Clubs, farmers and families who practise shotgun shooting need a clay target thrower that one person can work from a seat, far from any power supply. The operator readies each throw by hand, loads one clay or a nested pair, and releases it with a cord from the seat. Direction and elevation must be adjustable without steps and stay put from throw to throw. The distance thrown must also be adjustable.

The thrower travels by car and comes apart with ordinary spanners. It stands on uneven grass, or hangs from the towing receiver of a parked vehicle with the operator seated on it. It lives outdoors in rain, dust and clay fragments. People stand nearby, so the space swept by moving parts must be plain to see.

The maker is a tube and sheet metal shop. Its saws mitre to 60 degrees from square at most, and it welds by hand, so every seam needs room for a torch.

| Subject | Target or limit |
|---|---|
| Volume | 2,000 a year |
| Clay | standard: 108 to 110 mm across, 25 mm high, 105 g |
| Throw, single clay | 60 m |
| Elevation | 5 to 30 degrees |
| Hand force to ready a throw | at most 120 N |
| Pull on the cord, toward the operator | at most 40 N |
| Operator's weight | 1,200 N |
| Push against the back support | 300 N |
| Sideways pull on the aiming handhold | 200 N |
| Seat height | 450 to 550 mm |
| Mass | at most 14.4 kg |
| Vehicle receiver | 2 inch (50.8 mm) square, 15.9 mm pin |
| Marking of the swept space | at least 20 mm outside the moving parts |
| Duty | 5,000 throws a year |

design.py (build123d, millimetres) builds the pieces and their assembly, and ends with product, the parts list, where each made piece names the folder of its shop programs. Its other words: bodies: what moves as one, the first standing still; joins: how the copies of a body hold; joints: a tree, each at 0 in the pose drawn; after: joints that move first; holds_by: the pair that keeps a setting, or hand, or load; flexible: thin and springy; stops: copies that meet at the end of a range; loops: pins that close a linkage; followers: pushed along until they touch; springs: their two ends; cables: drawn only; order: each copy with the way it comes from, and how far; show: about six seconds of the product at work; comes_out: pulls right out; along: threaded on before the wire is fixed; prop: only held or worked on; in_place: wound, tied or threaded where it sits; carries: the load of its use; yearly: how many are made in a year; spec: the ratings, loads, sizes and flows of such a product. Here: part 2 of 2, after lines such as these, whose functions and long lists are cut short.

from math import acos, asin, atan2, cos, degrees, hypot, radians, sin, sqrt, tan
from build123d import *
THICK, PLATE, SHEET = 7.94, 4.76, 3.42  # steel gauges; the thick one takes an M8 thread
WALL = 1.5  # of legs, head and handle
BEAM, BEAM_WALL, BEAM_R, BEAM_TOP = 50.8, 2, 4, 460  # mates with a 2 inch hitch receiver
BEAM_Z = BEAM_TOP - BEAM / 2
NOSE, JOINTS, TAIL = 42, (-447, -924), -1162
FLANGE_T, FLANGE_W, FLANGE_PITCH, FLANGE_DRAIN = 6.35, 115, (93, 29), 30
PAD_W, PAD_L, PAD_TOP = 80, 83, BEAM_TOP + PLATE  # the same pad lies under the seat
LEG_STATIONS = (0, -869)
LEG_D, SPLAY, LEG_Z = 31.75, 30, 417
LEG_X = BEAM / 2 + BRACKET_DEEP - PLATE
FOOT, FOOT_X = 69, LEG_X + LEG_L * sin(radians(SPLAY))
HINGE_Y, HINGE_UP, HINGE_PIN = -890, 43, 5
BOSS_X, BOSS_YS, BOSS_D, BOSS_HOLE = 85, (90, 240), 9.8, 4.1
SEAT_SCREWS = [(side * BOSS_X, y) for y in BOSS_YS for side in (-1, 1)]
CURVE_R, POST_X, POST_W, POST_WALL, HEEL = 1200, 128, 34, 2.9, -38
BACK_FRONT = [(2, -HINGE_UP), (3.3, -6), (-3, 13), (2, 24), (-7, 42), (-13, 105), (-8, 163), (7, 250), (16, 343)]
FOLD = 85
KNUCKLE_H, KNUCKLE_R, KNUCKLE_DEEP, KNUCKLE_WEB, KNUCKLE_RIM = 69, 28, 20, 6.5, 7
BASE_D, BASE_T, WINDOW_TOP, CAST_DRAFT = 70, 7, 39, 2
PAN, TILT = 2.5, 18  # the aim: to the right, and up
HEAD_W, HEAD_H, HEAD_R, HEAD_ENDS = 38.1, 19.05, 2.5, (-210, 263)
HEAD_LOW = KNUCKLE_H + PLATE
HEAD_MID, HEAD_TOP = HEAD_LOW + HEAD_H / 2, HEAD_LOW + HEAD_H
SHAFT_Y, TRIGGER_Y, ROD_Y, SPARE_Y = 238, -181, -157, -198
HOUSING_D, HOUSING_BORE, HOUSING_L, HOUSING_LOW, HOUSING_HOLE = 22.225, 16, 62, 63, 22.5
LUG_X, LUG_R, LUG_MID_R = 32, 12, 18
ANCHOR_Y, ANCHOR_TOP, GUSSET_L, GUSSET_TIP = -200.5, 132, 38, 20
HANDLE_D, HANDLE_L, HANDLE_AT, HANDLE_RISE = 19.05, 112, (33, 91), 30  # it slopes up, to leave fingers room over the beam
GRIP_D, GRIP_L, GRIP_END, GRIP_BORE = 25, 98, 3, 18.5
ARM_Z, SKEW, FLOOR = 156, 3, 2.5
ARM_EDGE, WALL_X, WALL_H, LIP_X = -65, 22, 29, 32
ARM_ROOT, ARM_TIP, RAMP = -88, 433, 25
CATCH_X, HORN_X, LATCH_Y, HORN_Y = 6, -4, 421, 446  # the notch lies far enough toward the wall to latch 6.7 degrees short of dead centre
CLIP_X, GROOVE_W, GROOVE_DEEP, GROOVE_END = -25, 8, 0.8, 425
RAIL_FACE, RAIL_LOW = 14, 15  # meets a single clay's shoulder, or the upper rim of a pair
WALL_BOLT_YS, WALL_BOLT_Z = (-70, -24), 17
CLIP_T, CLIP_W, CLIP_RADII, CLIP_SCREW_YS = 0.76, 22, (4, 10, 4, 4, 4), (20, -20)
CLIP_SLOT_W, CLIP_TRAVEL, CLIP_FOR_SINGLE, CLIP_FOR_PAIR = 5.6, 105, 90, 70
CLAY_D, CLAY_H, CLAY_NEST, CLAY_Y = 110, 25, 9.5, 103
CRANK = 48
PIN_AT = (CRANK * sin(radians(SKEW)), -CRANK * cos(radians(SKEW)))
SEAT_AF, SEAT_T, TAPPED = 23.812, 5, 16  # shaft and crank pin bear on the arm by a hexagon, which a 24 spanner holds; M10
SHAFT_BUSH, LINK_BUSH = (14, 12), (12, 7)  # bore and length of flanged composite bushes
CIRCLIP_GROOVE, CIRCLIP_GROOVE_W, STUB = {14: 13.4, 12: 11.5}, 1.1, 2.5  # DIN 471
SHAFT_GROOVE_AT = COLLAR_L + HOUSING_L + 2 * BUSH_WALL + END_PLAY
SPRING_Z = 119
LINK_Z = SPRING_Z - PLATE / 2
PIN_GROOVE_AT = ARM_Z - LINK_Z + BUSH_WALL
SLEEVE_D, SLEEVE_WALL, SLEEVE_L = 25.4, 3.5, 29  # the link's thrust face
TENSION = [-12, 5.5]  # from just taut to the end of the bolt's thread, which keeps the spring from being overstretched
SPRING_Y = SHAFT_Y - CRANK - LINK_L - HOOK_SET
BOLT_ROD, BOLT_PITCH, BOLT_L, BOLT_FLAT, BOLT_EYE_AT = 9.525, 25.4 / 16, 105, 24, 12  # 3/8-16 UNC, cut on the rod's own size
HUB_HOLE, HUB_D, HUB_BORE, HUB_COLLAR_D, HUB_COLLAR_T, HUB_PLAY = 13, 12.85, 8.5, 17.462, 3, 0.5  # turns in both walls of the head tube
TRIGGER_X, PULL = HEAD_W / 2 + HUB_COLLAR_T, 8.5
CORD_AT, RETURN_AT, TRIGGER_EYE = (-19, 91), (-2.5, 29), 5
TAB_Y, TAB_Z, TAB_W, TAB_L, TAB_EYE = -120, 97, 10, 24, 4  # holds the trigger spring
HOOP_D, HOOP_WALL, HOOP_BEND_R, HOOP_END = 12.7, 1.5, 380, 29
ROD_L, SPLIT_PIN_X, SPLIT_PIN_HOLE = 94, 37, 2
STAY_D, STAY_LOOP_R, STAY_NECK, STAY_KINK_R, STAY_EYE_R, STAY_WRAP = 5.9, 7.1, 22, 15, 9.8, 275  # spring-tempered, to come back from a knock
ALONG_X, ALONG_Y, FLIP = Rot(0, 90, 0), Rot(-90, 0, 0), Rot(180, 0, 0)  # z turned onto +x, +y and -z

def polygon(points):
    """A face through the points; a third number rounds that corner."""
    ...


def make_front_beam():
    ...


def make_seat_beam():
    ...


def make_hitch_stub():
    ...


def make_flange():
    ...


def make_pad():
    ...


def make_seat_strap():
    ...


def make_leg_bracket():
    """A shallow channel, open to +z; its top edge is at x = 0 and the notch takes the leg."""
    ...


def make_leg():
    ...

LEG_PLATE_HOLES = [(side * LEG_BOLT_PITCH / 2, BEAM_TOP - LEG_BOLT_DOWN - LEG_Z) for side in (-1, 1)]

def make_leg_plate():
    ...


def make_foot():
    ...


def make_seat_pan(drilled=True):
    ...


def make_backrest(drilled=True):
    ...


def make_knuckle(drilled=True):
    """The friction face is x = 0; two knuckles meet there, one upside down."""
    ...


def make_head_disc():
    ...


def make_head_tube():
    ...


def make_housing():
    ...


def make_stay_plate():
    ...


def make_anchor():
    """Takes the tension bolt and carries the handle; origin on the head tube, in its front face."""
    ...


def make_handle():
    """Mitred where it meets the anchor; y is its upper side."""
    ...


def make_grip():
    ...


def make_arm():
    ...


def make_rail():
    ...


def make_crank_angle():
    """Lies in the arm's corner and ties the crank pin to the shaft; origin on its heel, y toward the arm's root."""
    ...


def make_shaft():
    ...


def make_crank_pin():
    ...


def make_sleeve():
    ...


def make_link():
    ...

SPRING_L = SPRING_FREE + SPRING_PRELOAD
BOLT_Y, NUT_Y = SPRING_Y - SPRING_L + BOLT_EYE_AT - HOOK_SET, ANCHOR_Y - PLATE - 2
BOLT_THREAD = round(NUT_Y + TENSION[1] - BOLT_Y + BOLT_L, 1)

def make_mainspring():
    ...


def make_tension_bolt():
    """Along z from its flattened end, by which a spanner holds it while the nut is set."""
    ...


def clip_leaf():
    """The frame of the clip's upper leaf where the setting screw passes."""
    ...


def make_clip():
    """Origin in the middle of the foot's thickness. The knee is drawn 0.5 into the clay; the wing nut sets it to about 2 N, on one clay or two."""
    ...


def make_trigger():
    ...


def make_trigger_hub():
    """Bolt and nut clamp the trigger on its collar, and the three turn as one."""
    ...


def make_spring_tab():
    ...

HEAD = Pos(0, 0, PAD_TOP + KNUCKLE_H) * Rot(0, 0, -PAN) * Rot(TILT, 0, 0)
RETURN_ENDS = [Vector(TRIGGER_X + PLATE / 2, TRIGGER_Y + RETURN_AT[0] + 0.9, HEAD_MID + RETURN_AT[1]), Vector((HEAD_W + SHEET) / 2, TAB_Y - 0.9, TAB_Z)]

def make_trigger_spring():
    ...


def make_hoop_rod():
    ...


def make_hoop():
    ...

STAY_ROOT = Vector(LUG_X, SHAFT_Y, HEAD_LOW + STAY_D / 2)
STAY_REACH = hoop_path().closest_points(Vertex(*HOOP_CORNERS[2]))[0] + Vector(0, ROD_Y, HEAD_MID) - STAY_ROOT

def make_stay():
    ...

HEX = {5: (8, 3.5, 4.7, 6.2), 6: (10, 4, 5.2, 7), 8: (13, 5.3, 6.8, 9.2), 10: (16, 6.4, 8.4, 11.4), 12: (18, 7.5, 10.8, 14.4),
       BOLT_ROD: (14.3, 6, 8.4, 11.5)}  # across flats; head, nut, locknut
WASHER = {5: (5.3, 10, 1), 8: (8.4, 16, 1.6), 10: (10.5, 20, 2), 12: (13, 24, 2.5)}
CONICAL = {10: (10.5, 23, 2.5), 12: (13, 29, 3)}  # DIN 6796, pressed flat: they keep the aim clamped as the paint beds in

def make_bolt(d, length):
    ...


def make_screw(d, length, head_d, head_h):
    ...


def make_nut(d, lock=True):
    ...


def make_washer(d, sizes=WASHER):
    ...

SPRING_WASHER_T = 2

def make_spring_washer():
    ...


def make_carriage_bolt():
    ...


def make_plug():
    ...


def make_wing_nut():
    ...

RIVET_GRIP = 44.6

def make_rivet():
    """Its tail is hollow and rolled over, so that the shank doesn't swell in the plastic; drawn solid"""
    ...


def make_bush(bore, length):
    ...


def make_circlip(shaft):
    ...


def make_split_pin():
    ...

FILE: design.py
def make_clay():
    r = CLAY_D / 2
    with BuildPart() as part:
        with BuildSketch(Plane.XZ):
            add(polygon([(r - 5, 0), (r, 0), (r, 6), (r - 1.5, 8.5), (r - 4, CLAY_NEST), (r - 6, CLAY_NEST), (r - 7.5, 17), (42, 19), (41, 21), (36, 21.5), (35, 23), (30, 23.5),
                         (29, CLAY_H), (21, CLAY_H), (19, 23), (0, 23), (0, 20.5), (26, 20.5), (43, 15), (44, 10), (r - 6.5, 7.7)]))
        revolve(axis=Axis.Z)
    return part.part


# ---------------------------------------------------------------- places

WORLD = Location()
SEAT = Pos(0, HINGE_Y, PAD_TOP)
HINGE = SEAT * Pos(0, 0, HINGE_UP)
MOUNT = Pos(0, 0, PAD_TOP) * Rot(0, 0, -PAN)
ARM = HEAD * Pos(0, SHAFT_Y, ARM_Z) * Rot(0, 0, -SKEW)

PIN = ARM * Pos(PIN_AT)
CLIP = ARM * Pos(CLIP_X, 0, FLOOR + CLIP_T / 2)
CLAY = ARM * Pos(RAIL_FACE - CLAY_D / 2, CLAY_Y, FLOOR)
HOOP = HEAD * Pos(0, ROD_Y, HEAD_MID)
LINK = HEAD * Pos(0, SHAFT_Y - CRANK, LINK_Z)
EYE = HEAD * Pos(0, SPRING_Y - SPRING_L, SPRING_Z)
TENSION_NUT = HEAD * Pos(0, ANCHOR_Y - PLATE, SPRING_Z) * Rot(90, 0, 0)
TRIGGER = HEAD * Pos(0, TRIGGER_Y, HEAD_MID) * Plane.YZ.location
HUB_END = TRIGGER * FLIP * Pos(0, 0, HEAD_W / 2 + HUB_PLAY)
HANDLE = HEAD * Pos(HANDLE_AT[0], ANCHOR_Y - PLATE, HANDLE_AT[1]) * Rot(90 - HANDLE_RISE, 0, 0)
SIDES = [Pos(0, y) * Rot(0, 0, turn) for y in LEG_STATIONS for turn in (0, 180)]
FLANGE_BOLTS = [Pos(x * FLANGE_PITCH[0] / 2, y, BEAM_Z + z * FLANGE_PITCH[1] / 2) * ALONG_Y * Rot(0, 0, 30) for y in JOINTS for x in (-1, 1) for z in (-1, 1)]
LEG_BOLTS = [side * Pos(LEG_X + PLATE, y, LEG_Z + z) * ALONG_X for side in SIDES for y, z in LEG_PLATE_HOLES]
SWIVELS = [MOUNT, HEAD * Pos(0, 0, KNUCKLE_H) * Rot(0, 180, 0)]
STAY_TURN = degrees(atan2(STAY_REACH.Y, STAY_REACH.X)), degrees(asin(STAY_LOOP_R / hypot(STAY_REACH.X, STAY_REACH.Y)))
STAYS = [HEAD * Pos(side * LUG_X, SHAFT_Y, STAY_ROOT.Z) * Rot(0, 0, 90 - side * (90 - STAY_TURN[0]) + STAY_TURN[1]) for side in (1, -1)]
CLIP_SCREWS = [ARM * Pos(CLIP_X, y) * FLIP for y in CLIP_SCREW_YS]
WALL_BOLTS = [ARM * Pos(WALL_X - PLATE, y, WALL_BOLT_Z) * Rot(0, -90, 0) for y in WALL_BOLT_YS]

if __name__ == "__main__":
    flange, pad, strap, bracket, leg, leg_plate, foot = make_flange(), make_pad(), make_seat_strap(), make_leg_bracket(), make_leg(), make_leg_plate(), make_foot()
    knuckle, stay, bush, rivet, split_pin, clay = make_knuckle(), make_stay(), make_bush(*SHAFT_BUSH), make_rivet(), make_split_pin(), make_clay()
    washer5, washer8, nut8 = make_washer(5), make_washer(8), make_nut(8)
    assembly = Compound(children=[
        Pos(0, 0, BEAM_Z) * make_front_beam(),  # Front beam-1
        Pos(0, NOSE, BEAM_Z) * ALONG_Y * make_plug(),  # Plug-1
        Pos(0, JOINTS[0] - FLANGE_T, BEAM_Z) * make_seat_beam(),  # Seat beam-1
        Pos(0, TAIL, BEAM_Z) * make_hitch_stub(),  # Hitch stub-1
        *[Pos(0, y - back, BEAM_Z) * ALONG_Y * flange for y in JOINTS for back in (0, FLANGE_T)],  # Flange
        *[place * Pos(0, 0, FLANGE_T) * make_bolt(8, 25) for place in FLANGE_BOLTS],  # Flange bolt
        *[place * FLIP * Pos(0, 0, FLANGE_T) * nut8 for place in FLANGE_BOLTS],  # Locknut M8
        *[Pos(0, y, BEAM_TOP) * pad for y in LEG_STATIONS],  # Pad
        *[Pos(0, HINGE_Y + y, BEAM_TOP) * strap for y in BOSS_YS],  # Seat strap
        *[side * Pos(LEG_X + PLATE, 0, BEAM_TOP) * Rot(0, 90, 0) * FLIP * bracket for side in SIDES],  # Leg bracket
        *[side * Pos(LEG_X - THICK, 0, LEG_Z) * Plane.YZ.location * leg_plate for side in SIDES],  # Leg plate
        *[side * Pos(FOOT_X, 0, SHEET) * Rot(0, -SPLAY, 0) * leg for side in SIDES],  # Leg
        *[side * Pos(FOOT_X, 0) * Rot(0, 0, 45) * foot for side in SIDES],  # Foot
        *[place * washer8 for place in LEG_BOLTS],  # Washer M8
        *[place * Pos(0, 0, WASHER[8][2]) * make_spring_washer() for place in LEG_BOLTS],  # Spring washer
        *[place * Pos(0, 0, WASHER[8][2] + SPRING_WASHER_T) * make_bolt(8, 16) for place in LEG_BOLTS],  # Leg bolt
        SEAT * make_seat_pan(),  # Seat pan-1
        HINGE * make_backrest(),  # Backrest-1
        *[HINGE * Rot(0, side * 90, 0) * Pos(0, 0, POST_X + RIVET_GRIP / 2) * rivet for side in (1, -1)],  # Hinge rivet
        *[SEAT * Pos(x, y, -PLATE) * FLIP * make_screw(4.8, 25, 9.1, 4) for x, y in SEAT_SCREWS],  # Seat screw
        *[place * knuckle for place in SWIVELS],  # Knuckle
        Pos(0, 0, BEAM_TOP - BEAM_WALL) * FLIP * make_carriage_bolt(),  # Swivel bolt-1
        HEAD * Pos(0, 0, HEAD_LOW + WALL) * make_carriage_bolt(),  # Swivel bolt-2
        *[place * Pos(0, 0, BASE_T) * make_washer(10, CONICAL) for place in SWIVELS],  # Conical washer M10
        *[place * Pos(0, 0, BASE_T + CONICAL[10][2]) * make_nut(10) for place in SWIVELS],  # Locknut M10
        HEAD * Rot(0, -90, 0) * Pos(0, 0, KNUCKLE_WEB + WASHER[12][2]) * make_bolt(12, 35),  # Cross bolt-1
        HEAD * Rot(0, -90, 0) * Pos(0, 0, KNUCKLE_WEB) * make_washer(12),  # Washer M12-1
        HEAD * ALONG_X * Pos(0, 0, KNUCKLE_WEB) * make_washer(12, CONICAL),  # Conical washer M12-1
        HEAD * ALONG_X * Pos(0, 0, KNUCKLE_WEB + CONICAL[12][2]) * make_nut(12),  # Locknut M12-1
        HEAD * Pos(0, 0, HEAD_MID) * make_head_tube(),  # Head tube-1
        HEAD * Pos(0, 0, KNUCKLE_H) * make_head_disc(),  # Head disc-1
        HEAD * Pos(0, SHAFT_Y, HOUSING_LOW) * make_housing(),  # Housing-1
        HEAD * Pos(0, SHAFT_Y, HEAD_LOW - THICK) * make_stay_plate(),  # Stay plate-1
        HEAD * Pos(0, ANCHOR_Y, HEAD_TOP) * make_anchor(),  # Anchor-1
        HANDLE * make_handle(),  # Handle-1
        HANDLE * Pos(0, 0, HANDLE_L + GRIP_END - GRIP_L) * make_grip(),  # Grip-1
        HEAD * Pos(0, SHAFT_Y, HOUSING_LOW + HOUSING_L) * bush,  # Bush-1
        HEAD * Pos(0, SHAFT_Y, HOUSING_LOW) * FLIP * bush,  # Bush-2
        ARM * make_shaft(),  # Shaft-1
        ARM * Pos(0, 0, -SHAFT_GROOVE_AT - CIRCLIP_GROOVE_W) * make_circlip(SHAFT_BUSH[0]),  # Circlip-1
        ARM * make_arm(),  # Arm-1
        ARM * make_rail(),  # Rail-1
        ARM * Pos(WALL_X, 0, FLOOR) * Rot(0, 0, 180) * make_crank_angle(),  # Crank angle-1
        *[place * make_bolt(6, 16) for place in WALL_BOLTS],  # Wall bolt
        *[place * FLIP * Pos(0, 0, PLATE + FLOOR) * make_nut(6) for place in WALL_BOLTS],  # Locknut M6
        *[place * Pos(0, 0, FLOOR + PLATE) * make_bolt(10, 20) for place in (ARM, PIN)],  # Arm bolt
        PIN * make_crank_pin(),  # Crank pin-1

        PIN * Pos(0, 0, -SEAT_T - SLEEVE_L) * make_sleeve(),  # Sleeve-1
        LINK * make_link(),  # Link-1
        LINK * FLIP * make_bush(*LINK_BUSH),  # Link bush-1
        PIN * Pos(0, 0, -PIN_GROOVE_AT - CIRCLIP_GROOVE_W) * make_circlip(LINK_BUSH[0]),  # Pin circlip-1
        EYE * ALONG_Y * Rot(0, 0, 90) * make_mainspring(),  # Mainspring-1
        HEAD * Pos(0, BOLT_Y, SPRING_Z) * Rot(90, 0, 0) * make_tension_bolt(),  # Tension bolt-1
        TENSION_NUT * make_washer(10),  # Washer M10-1
        TENSION_NUT * Pos(0, 0, WASHER[10][2]) * make_nut(BOLT_ROD),  # Tension nut-1
        CLIP * make_clip(),  # Clip-1
        CLIP_SCREWS[0] * Pos(0, 0, WASHER[5][2]) * make_bolt(5, 50),  # Setting screw-1
        CLIP_SCREWS[1] * Pos(0, 0, WASHER[5][2]) * make_bolt(5, 16),  # Clip screw-1
        *[CLIP * Pos(0, y, CLIP_T / 2) * washer5 for y in CLIP_SCREW_YS],  # Washer M5
        *[place * washer5 for place in CLIP_SCREWS],  # Washer M5
        *[CLIP * Pos(0, y, CLIP_T / 2 + WASHER[5][2]) * make_nut(5) for y in CLIP_SCREW_YS],  # Locknut M5
        CLIP * Pos(clip_leaf().position) * Pos(0, 0, CLIP_T / 2 + 0.25) * Rot(0, 0, 90) * make_wing_nut(),  # Wing nut-1
        TRIGGER * Pos(0, 0, TRIGGER_X) * make_trigger(),  # Trigger-1
        TRIGGER * Pos(0, 0, HEAD_W / 2) * make_trigger_hub(),  # Trigger hub-1
        HUB_END * washer8,  # Washer M8-9
        HUB_END * Pos(0, 0, WASHER[8][2]) * make_bolt(8, 60),  # Trigger bolt-1
        TRIGGER * Pos(0, 0, TRIGGER_X + PLATE) * nut8,  # Locknut M8-9
        HEAD * Plane(RETURN_ENDS[0], x_dir=(1, 0, 0), z_dir=RETURN_ENDS[1] - RETURN_ENDS[0]).location * make_trigger_spring(),  # Trigger spring-1
        HEAD * Pos(HEAD_W / 2, TAB_Y, TAB_Z) * Plane.YZ.location * make_spring_tab(),  # Spring tab-1
        HOOP * make_hoop_rod(),  # Hoop rod-1
        HOOP * make_hoop(),  # Hoop-1
        *[HOOP * Pos(x, 0) * FLIP * Pos(0, 0, HOOP_D / 2) * split_pin for x in (-SPLIT_PIN_X, SPLIT_PIN_X)],  # Split pin
        *[place * stay for place in STAYS],  # Stay
        *[place * Pos(0, 0, STAY_D / 2) * washer8 for place in STAYS],  # Washer M8
        *[place * Pos(0, 0, STAY_D / 2 + WASHER[8][2]) * make_bolt(8, 16) for place in STAYS],  # Stay bolt

        *[CLAY * Pos(0, 0, k * CLAY_NEST) * clay for k in range(2)],  # Clay
    ])


def at(place, x=0, y=0, z=0):
    return list((place * Pos(x, y, z)).position)


def way(place, x, y, z):
    return list((place * Pos(x, y, z)).position - place.position)


def copies(name, *numbers):
    return [f"{name}-{n}" for n in numbers]


def put(names, place=WORLD, direction=None, travel=40):
    step = {"put": [names] if isinstance(names, str) else names}
    return step | {"from": way(place, *direction), "travel": travel} if direction else step


def made(folder, finish, material="mild steel S235", **more):
    return {"folder": folder, "material": material, "finish": finish, **more}


UP, DOWN, RIGHT, LEFT, FRONT, REAR = (0, 0, 1), (0, 0, -1), (1, 0, 0), (-1, 0, 0), (0, 1, 0), (0, -1, 0)
GREEN, BLACK, PLATED, CORD, S355 = "#173a26 paint", "black paint", "zinc steel", "#ecd2d2 plastic", "structural steel S355"
CORD_END = Pos(at(HEAD, -26, -260, -57))
CATCH_R = hypot(CATCH_X, ARM_TIP)
COCKED = 180 - SKEW - degrees(asin(CATCH_X / CATCH_R) + asin(TRIGGER_X / CATCH_R))
OVERCOCK = 0.7  # the horn meets the trigger; there the spring still has a lever of 4.5 against the bushes' friction circle of 1.6
OVERRUN = 124  # thrown empty, the link then lies against the housing; with a clay the spring has stopped the arm before
HOOK = at(HEAD, 0, SPRING_Y, SPRING_Z)
AIM = {"swivel": 15, "elevation": 4, "bank": 0, "tension": 0}

product = {
    "name": "Seated clay target thrower",
    "yearly": 2000,
    "pieces": {
        "Front beam": made("front_beam", GREEN), "Seat beam": made("seat_beam", GREEN), "Hitch stub": made("hitch_stub", GREEN),
        "Flange": made("flange", GREEN, S355), "Pad": made("pad", GREEN), "Seat strap": made("seat_strap", GREEN), "Leg bracket": made("leg_bracket", GREEN),
        "Leg plate": made("leg_plate", BLACK), "Leg": made("leg", BLACK), "Foot": made("foot", BLACK),
        "Seat pan": made("seat_pan", "black plastic", "PP-GF30"), "Backrest": made("backrest", "black plastic", "PP-GF30"),
        "Knuckle": made("knuckle", BLACK, "aluminium A380"),
        "Head tube": made("head_tube", GREEN), "Head disc": made("head_disc", GREEN), "Housing": made("housing", GREEN), "Stay plate": made("stay_plate", GREEN),
        "Anchor": made("anchor", GREEN), "Handle": made("handle", GREEN), "Hoop rod": made("hoop_rod", GREEN), "Spring tab": made("spring_tab", GREEN),
        "Grip": made("grip", "black rubber", "TPE"),
        "Shaft": made("shaft", PLATED, "alloy steel 42CrMo4"), "Crank pin": made("crank_pin", PLATED, "alloy steel 42CrMo4"),
        "Sleeve": made("sleeve", "#d9cdb4 plastic", "PA6"), "Link": made("link", PLATED, S355),
        "Arm": made("arm", "aluminium", "aluminium 6063-T6"), "Rail": made("rail", "black rubber", "rubber CR"),
        "Crank angle": made("crank_angle", PLATED, S355), "Trigger": made("trigger", PLATED, S355), "Trigger hub": made("trigger_hub", "brass", "brass C360"),
        "Stay": made("stay", PLATED, "steel C45"),
        "Tension bolt": made("tension_bolt", PLATED, threads=[{"male": True, "d": BOLT_ROD, "pitch": BOLT_PITCH, "from": [0, 0, BOLT_L - BOLT_THREAD], "to": [0, 0, BOLT_L]}]),
        "Mainspring": made("mainspring", BLACK, "spring steel"), "Trigger spring": made("trigger_spring", "stainless steel", "stainless steel 304"),
        "Clip": made("clip", "stainless steel", "stainless spring steel 301", flexible=True),
        "Hoop": made("hoop", "#f59a23 plastic", "HDPE", flexible=True),
        "Flange bolt": {"bought": "ISO4017 M8x25"}, "Leg bolt": {"bought": "ISO4017 M8x16"}, "Stay bolt": {"bought": "ISO4017 M8x16", "finish": "blackened steel"},
        "Trigger bolt": {"bought": "ISO4017 M8x60"}, "Cross bolt": {"bought": "ISO4017 M12x35"}, "Arm bolt": {"bought": "ISO4017 M10x20"},
        "Wall bolt": {"bought": "ISO4017 M6x16"}, "Setting screw": {"bought": "ISO4017 M5x50"}, "Clip screw": {"bought": "ISO4017 M5x16"},
        "Swivel bolt": {"bought": "carriage bolt M10 x 30, DIN 603, class 8.8, zinc plated", "material": "zinc steel", "finish": PLATED, "grams": 27,
                        "threads": [{"male": True, "d": 10, "pitch": 1.5, "from": [0, 0, -30], "to": [0, 0, -9]}]},
        "Spring washer": {"bought": "spring lock washer M8, DIN 127 B, 8.1 x 14.8 x 2", "material": "zinc steel", "finish": PLATED, "grams": 1.6},
        "Plug": {"bought": "ribbed plug for 2 inch square tube, wall 1 to 2.5", "material": "polyethylene", "finish": "black plastic", "grams": 15},
        "Seat screw": {"bought": "TAPPING 4.8x25"}, "Wing nut": {"bought": "DIN315 M5"}, "Hinge rivet": {"bought": f"RIVET {HINGE_PIN}x{RIVET_GRIP}"},
        **{f"Locknut M{d}": {"bought": f"ISO10511 M{d}"} for d in (5, 6, 8)},
        # The aiming pivots need the full torque of their bolts, and so nuts of full height
        **{f"Locknut M{d}": {"bought": f"full-height nylon-insert locknut M{d}, ISO 7040, class 8, zinc plated", "material": "zinc steel", "finish": PLATED, "grams": grams,
                             "threads": [{"male": False, "d": d, "pitch": pitch, "from": [0, 0, 0], "to": [0, 0, HEX[d][3]]}]}
           for d, pitch, grams in ((10, 1.5, 11.5), (12, 1.75, 17))},
        **{f"Washer M{d}": {"bought": f"ISO7089 M{d}"} for d in (5, 8, 10, 12)},
        **{f"Conical washer M{d}": {"bought": f"conical spring washer DIN 6796 M{d}, zinc flake", "material": "spring steel", "finish": PLATED, "grams": grams} for d, grams in ((10, 6.5), (12, 12))},
        "Tension nut": {"bought": "nylon-insert locknut 3/8-16 UNC, zinc plated", "material": "zinc steel", "finish": PLATED, "grams": 8,
                        "threads": [{"male": False, "d": BOLT_ROD, "pitch": BOLT_PITCH, "from": [0, 0, 0], "to": [0, 0, HEX[BOLT_ROD][3]]}]},
        "Link bush": {"bought": "flanged composite bush 12 x 14 x 7, flange 20", "material": "mild steel strip with sintered bronze and PTFE lining", "finish": "tin-plated steel", "grams": 3.35},
        "Bush": {"bought": "flanged composite bush 14 x 16 x 12, flange 22", "material": "mild steel strip with sintered bronze and PTFE lining", "finish": "tin-plated steel", "grams": 5.6},
        "Circlip": {"bought": "shaft circlip DIN 471 14 x 1, groove 13.4 x 1.1, zinc flake", "material": "spring steel", "finish": PLATED, "grams": 0.65, "flexible": True},
        "Pin circlip": {"bought": "shaft circlip DIN 471 12 x 1, groove 11.5 x 1.1, zinc flake", "material": "spring steel", "finish": PLATED, "grams": 0.5, "flexible": True},
        "Split pin": {"bought": "opened split pin ISO1234 2 x 20, zinc-plated steel", "material": "mild steel", "finish": PLATED, "grams": 0.35, "flexible": True},
        "Clay": {"bought": "standard clay target 110 mm", "material": "pitch and chalk", "finish": "#ff7a1e paint", "grams": 105, "prop": True},
    },
    "bodies": {
        "stand": ["Front beam-1"],
        "back": ["Backrest-1"],
        "turret": ["Knuckle-1"],
        "cradle": ["Knuckle-2", "Cross bolt-1", "Washer M12-1", "Conical washer M12-1", "Locknut M12-1"],
        "head": ["Head tube-1", "Head disc-1", "Housing-1", "Stay plate-1", "Anchor-1", "Handle-1", "Grip-1", "Hoop rod-1", "Hoop-1", "Spring tab-1",
                 "Trigger spring-1", "Mainspring-1", "Swivel bolt-2", "Locknut M10-2", "Conical washer M10-2", "Washer M10-1", *copies("Washer M8", 10, 11),
                 *[c for name in ("Bush", "Split pin", "Stay", "Stay bolt") for c in copies(name, 1, 2)]],
        "arm": ["Arm-1", "Rail-1", "Crank angle-1", "Shaft-1", "Crank pin-1", "Sleeve-1", "Circlip-1", "Pin circlip-1",
                *[c for name in ("Wall bolt", "Locknut M6", "Arm bolt") for c in copies(name, 1, 2)]],
        "clip": ["Clip-1", "Setting screw-1", "Clip screw-1", "Wing nut-1", *copies("Washer M5", 1, 2, 3, 4), *copies("Locknut M5", 1, 2)],
        "link": ["Link-1", "Link bush-1"],
        "bolt": ["Tension bolt-1"],
        "nut": ["Tension nut-1"],
        "trigger": ["Trigger-1", "Trigger hub-1", "Trigger bolt-1", "Washer M8-9", "Locknut M8-9"],
        "clays": copies("Clay", 1, 2),
    },
    "joins": [
        # MIG fillets
        *[[f"Flange-{n}", beam, "weld"] for n, beam in enumerate(("Front beam-1", "Seat beam-1", "Seat beam-1", "Hitch stub-1"), 1)],
        *[[c, "Front beam-1", "weld"] for c in ("Pad-1", "Leg bracket-1", "Leg bracket-2")],
        *[[c, "Seat beam-1", "weld"] for c in ("Pad-2", "Leg bracket-3", "Leg bracket-4", "Seat strap-1", "Seat strap-2")],
        *[[f"Leg bracket-{n}", f"Pad-{(n + 1) // 2}", "weld"] for n in (1, 2, 3, 4)],
        *[[f"{end}-{n}", f"Leg-{n}", "weld"] for n in (1, 2, 3, 4) for end in ("Leg plate", "Foot")],
        *[[c, "Head tube-1", "weld"] for c in ("Head disc-1", "Housing-1", "Stay plate-1", "Anchor-1", "Hoop rod-1", "Spring tab-1")],
        ["Handle-1", "Anchor-1", "weld"],
        *[[c, "Housing-1", "press"] for c in copies("Bush", 1, 2)], ["Link bush-1", "Link-1", "press"],
        ["Grip-1", "Handle-1", "press"], ["Plug-1", "Front beam-1", "press"],
        ["Rail-1", "Arm-1", "snap"], ["Rail-1", "Arm-1", "glue"],  # the jaw holds it down, contact adhesive keeps it from creeping outward
        ["Arm bolt-1", "Shaft-1", "glue"], ["Arm bolt-2", "Crank pin-1", "glue"], *[[c, "Stay plate-1", "glue"] for c in copies("Stay bolt", 1, 2)],
    ],
    "joints": [
        {"name": "fold", "type": "hinge", "on": "stand", "moves": "back", "at": at(HINGE), "axis": LEFT, "range": [0, FOLD], "holds_by": "hand"},
        {"name": "swivel", "type": "hinge", "on": "stand", "moves": "turret", "at": at(MOUNT), "axis": UP, "holds_by": ["Knuckle-1", "Pad-1"]},
        # The three aiming pivots are clamped by their locknuts and have no stops: the ranges are the settings in use
        # Above 35 degrees the head is first swivelled, so that the handle passes beside the beam.
        {"name": "elevation", "type": "hinge", "on": "turret", "moves": "cradle", "at": at(HEAD), "axis": way(HEAD, *RIGHT), "range": [-TILT, 20],
         "after": {"swivel": 25}, "holds_by": ["Knuckle-2", "Knuckle-1"]},
        # Turning the head on the tilted knuckle lays the throw over to one side.
        {"name": "bank", "type": "hinge", "on": "cradle", "moves": "head", "at": at(SWIVELS[1]), "axis": way(HEAD, *UP), "range": [-45, 45], "holds_by": ["Head disc-1", "Knuckle-2"]},
        {"name": "trigger", "type": "hinge", "on": "head", "moves": "trigger", "at": at(TRIGGER, z=TRIGGER_X), "axis": way(HEAD, *RIGHT), "range": [0, PULL]},
        # In cocking it is the arm's ramp that pushes the trigger back, not the cord
        {"name": "cock", "type": "hinge", "on": "head", "moves": "arm", "at": at(ARM), "axis": way(HEAD, *DOWN), "range": [-OVERRUN, COCKED + OVERCOCK],
         "after": dict.fromkeys(AIM, 0) | {"trigger": PULL}, "holds_by": ["Trigger-1", "Arm-1"]},
        {"name": "link", "type": "hinge", "on": "arm", "moves": "link", "at": at(LINK, z=PLATE / 2), "axis": way(HEAD, *UP)},
        # The range of a taut spring; backed off further, the spring goes slack and the nut comes off
        {"name": "tension", "type": "slide", "on": "head", "moves": "bolt", "at": at(TENSION_NUT), "axis": way(HEAD, *REAR), "range": TENSION},
        {"name": "tension nut", "type": "screw", "on": "bolt", "moves": "nut", "at": at(TENSION_NUT), "axis": way(HEAD, *FRONT), "pitch": BOLT_PITCH,
         "range": [360 * mm / BOLT_PITCH for mm in TENSION]},
        {"name": "clip", "type": "slide", "on": "arm", "moves": "clip", "at": at(CLIP), "axis": way(ARM, *FRONT), "range": [0, CLIP_TRAVEL], "after": {"throw": CLIP_TRAVEL},
         "holds_by": ["Clip-1", "Arm-1"]},
        {"name": "throw", "type": "slide", "on": "arm", "moves": "clays", "at": at(CLAY), "axis": way(ARM, *FRONT), "range": [0, 800], "comes_out": True, "holds_by": ["Clip-1", "Clay-2"]},
    ],
    "loops": [{"type": "slot", "between": ["link", "bolt"], "at": at(EYE), "axis": way(HEAD, *UP), "along": way(HEAD, *FRONT)}],
    "followers": [{"joint": "tension", "between": ["Tension nut-1", "Washer M10-1"], "toward": -1}],
    "stops": [
        {"joint": "cock", "at": COCKED + OVERCOCK, "between": ["Arm-1", "Trigger-1"]},
        {"joint": "fold", "at": 0, "between": ["Backrest-1", "Seat pan-1"]}, {"joint": "fold", "at": FOLD, "between": ["Backrest-1", "Seat pan-1"]},
        {"joint": "trigger", "at": 0, "between": ["Trigger-1", "Hoop rod-1"]}, {"joint": "trigger", "at": PULL, "between": ["Trigger-1", "Hoop rod-1"]},
        {"joint": "clip", "at": 0, "between": ["Clip screw-1", "Arm-1"]}, {"joint": "clip", "at": CLIP_TRAVEL, "between": ["Setting screw-1", "Arm-1"]},
    ],
    "springs": [
        {"copy": "Mainspring-1", "from": ["bolt", at(EYE)], "to": ["link", HOOK]},
        {"copy": "Trigger spring-1", "from": ["trigger", at(HEAD, *RETURN_ENDS[0])], "to": ["head", at(HEAD, *RETURN_ENDS[1])]},
    ],
    "cables": [*[{"d": 4, "finish": CORD, "through": [["trigger", at(TRIGGER, *CORD_AT, TRIGGER_X + PLATE), way(HEAD, 0.3, -1, -0.5)],
                                                      ["head", at(HEAD, 14, -226, 125), way(WORLD, -0.1, -0.2, -1)],
                                                      ["head", at(HEAD, x, -243 - x, 58), way(WORLD, -0.4, 0, -1)],
                                                      ["head", at(HEAD, -21, -262, 8), way(WORLD, -0.3, 0, -1)],
                                                      ["head", at(CORD_END, x / 4), way(WORLD, *DOWN)]]} for x in (-6, 8)],
               {"d": 9, "finish": CORD, "through": [["trigger", at(TRIGGER, *CORD_AT, TRIGGER_X - z), way(HEAD, *LEFT)] for z in (0, 8)]},
               {"d": 10, "finish": CORD, "through": [["head", at(CORD_END, z=z), way(WORLD, *DOWN)] for z in (12, 2)]}],
    # Each weldment is coated before anything is fitted to it, and both springs are hooked in end by end
    "order": [
        put("Seat beam-1"), put("Flange-2", WORLD, FRONT), put("Flange-3", WORLD, REAR), put(["Pad-2", *copies("Seat strap", 1, 2)], WORLD, UP),
        put("Leg bracket-3", WORLD, RIGHT), put("Leg bracket-4", WORLD, LEFT),
        {"group": "front", "steps": [put("Front beam-1"), put("Flange-1", WORLD, REAR), put("Pad-1", WORLD, UP), put("Leg bracket-1", WORLD, RIGHT), put("Leg bracket-2", WORLD, LEFT)]},
        {"group": "hitch", "steps": [put("Hitch stub-1"), put("Flange-4", WORLD, FRONT)]},
        put("@front", WORLD, FRONT), put("@hitch", WORLD, REAR), put("Plug-1", WORLD, FRONT),
        put(copies("Flange bolt", *range(1, 9)), WORLD, FRONT, 27), put(copies("Locknut M8", *range(1, 9)), WORLD, REAR),
        *[step for n, side in enumerate(SIDES, 1) for step in (
            {"group": f"leg {n}", "steps": [put(f"Leg-{n}"), put(f"Leg plate-{n}", side, LEFT), put(f"Foot-{n}", side, DOWN)]}, put(f"@leg {n}", side, DOWN, 80),
            *[put(copies(name, 2 * n - 1, 2 * n), side, RIGHT) for name in ("Washer M8", "Spring washer", "Leg bolt")])],
        {"group": "seat", "steps": [put("Seat pan-1"), put("Backrest-1", WORLD, REAR, 60), put("Hinge rivet-1", WORLD, RIGHT, 50), put("Hinge rivet-2", WORLD, LEFT, 50)]},
        put("@seat", WORLD, UP), put(copies("Seat screw", 1, 2, 3, 4), WORLD, DOWN),
        put("Knuckle-1", WORLD, UP), put("Conical washer M10-1", MOUNT, LEFT), put("Swivel bolt-1", WORLD, DOWN, 80),
        {"put": ["Locknut M10-1"], "path": [way(MOUNT, 0, 0, 16), way(MOUNT, -45, 0, 0)]},
        {"group": "head", "steps": [
            put("Head tube-1"), put("Head disc-1", HEAD, DOWN), put("Housing-1", HEAD, UP), put("Stay plate-1", HEAD, DOWN), put("Hoop rod-1", HEAD, RIGHT, 90),
            put("Anchor-1", HEAD, UP), put("Handle-1", HEAD, REAR), put("Spring tab-1", HEAD, RIGHT),
            put("Bush-1", HEAD, UP), put("Bush-2", HEAD, DOWN), put("Grip-1", HANDLE, UP, 110),
            put("Knuckle-2", HEAD, DOWN), put("Conical washer M10-2", HEAD, RIGHT), put("Swivel bolt-2", HEAD, UP, 60),
            {"put": ["Locknut M10-2"], "path": [way(HEAD, 0, 0, -16), way(HEAD, 45, 0, 0)]},
            put("Trigger hub-1", HEAD, RIGHT, 80), put("Washer M8-9", HEAD, LEFT), put("Trigger bolt-1", HEAD, LEFT, 70), put("Trigger-1", HEAD, RIGHT, 80),
            put("Locknut M8-9", HEAD, RIGHT, 80), put("Trigger spring-1", HEAD, UP)]},
        put("@head", HEAD, RIGHT), put("Washer M12-1", HEAD, LEFT), put("Cross bolt-1", HEAD, LEFT), put("Conical washer M12-1", HEAD, RIGHT), put("Locknut M12-1", HEAD, RIGHT),
        put(copies("Stay", 1, 2), HEAD, UP), put(copies("Washer M8", 10, 11), HEAD, UP), put(copies("Stay bolt", 1, 2), HEAD, UP),
        {"put": ["Hoop-1"], "in_place": "threaded"}, put(copies("Split pin", 1, 2), HOOP, DOWN),
        {"group": "arm", "steps": [
            put("Arm-1"), put("Rail-1", ARM, UP), put("Crank angle-1", ARM, UP), put(copies("Wall bolt", 1, 2), ARM, LEFT), put(copies("Locknut M6", 1, 2), ARM, RIGHT),
            put(copies("Arm bolt", 1, 2), ARM, UP), put("Shaft-1", ARM, DOWN), put("Crank pin-1", ARM, DOWN), put("Sleeve-1", ARM, DOWN, 50),
            {"group": "link", "steps": [put("Link-1"), put("Link bush-1", ARM, DOWN)]}, put("@link", ARM, DOWN), put("Pin circlip-1", ARM, DOWN),
            put("Clip-1", ARM, UP), put(copies("Washer M5", 1, 2), ARM, LEFT), put(copies("Locknut M5", 1, 2), ARM, LEFT),
            put(copies("Washer M5", 3, 4), ARM, DOWN), put(["Setting screw-1", "Clip screw-1"], ARM, DOWN, 60), put("Wing nut-1", ARM, UP)]},
        put("@arm", HEAD, UP, 110), put("Circlip-1", HEAD, DOWN),
        put("Tension bolt-1", HEAD, FRONT, 60), put("Mainspring-1", HEAD, UP), put("Washer M10-1", HEAD, REAR, 60), put("Tension nut-1", HEAD, REAR, 60),
        {"group": "clays", "steps": [put("Clay-1"), put("Clay-2", ARM, UP)]}, put("@clays", ARM, FRONT, 420),
    ],
    "show": [{"move": AIM | move, "seconds": seconds} for move, seconds in (
        ({"clip": CLIP_FOR_PAIR, "throw": CLIP_FOR_PAIR}, 1), ({"trigger": PULL}, 0.3), ({"cock": COCKED}, 2), ({"trigger": 0}, 0.8),
        ({"trigger": PULL}, 0.4), ({"cock": 0, "throw": 320}, 0.6), ({"throw": 800, "trigger": 0}, 0.5))],
    "carries": [{"on": ["Seat pan-1"], "newtons": 1200}],
    "spec": {"grams": 14400, "loads": [{"on": "Backrest-1", "newtons": 300, "way": REAR, "at": at(HINGE, 0, BACK_FRONT[-2][0], BACK_FRONT[-2][1])},
                                       {"on": "Grip-1", "newtons": 200, "way": way(HEAD, *RIGHT)}]},
}
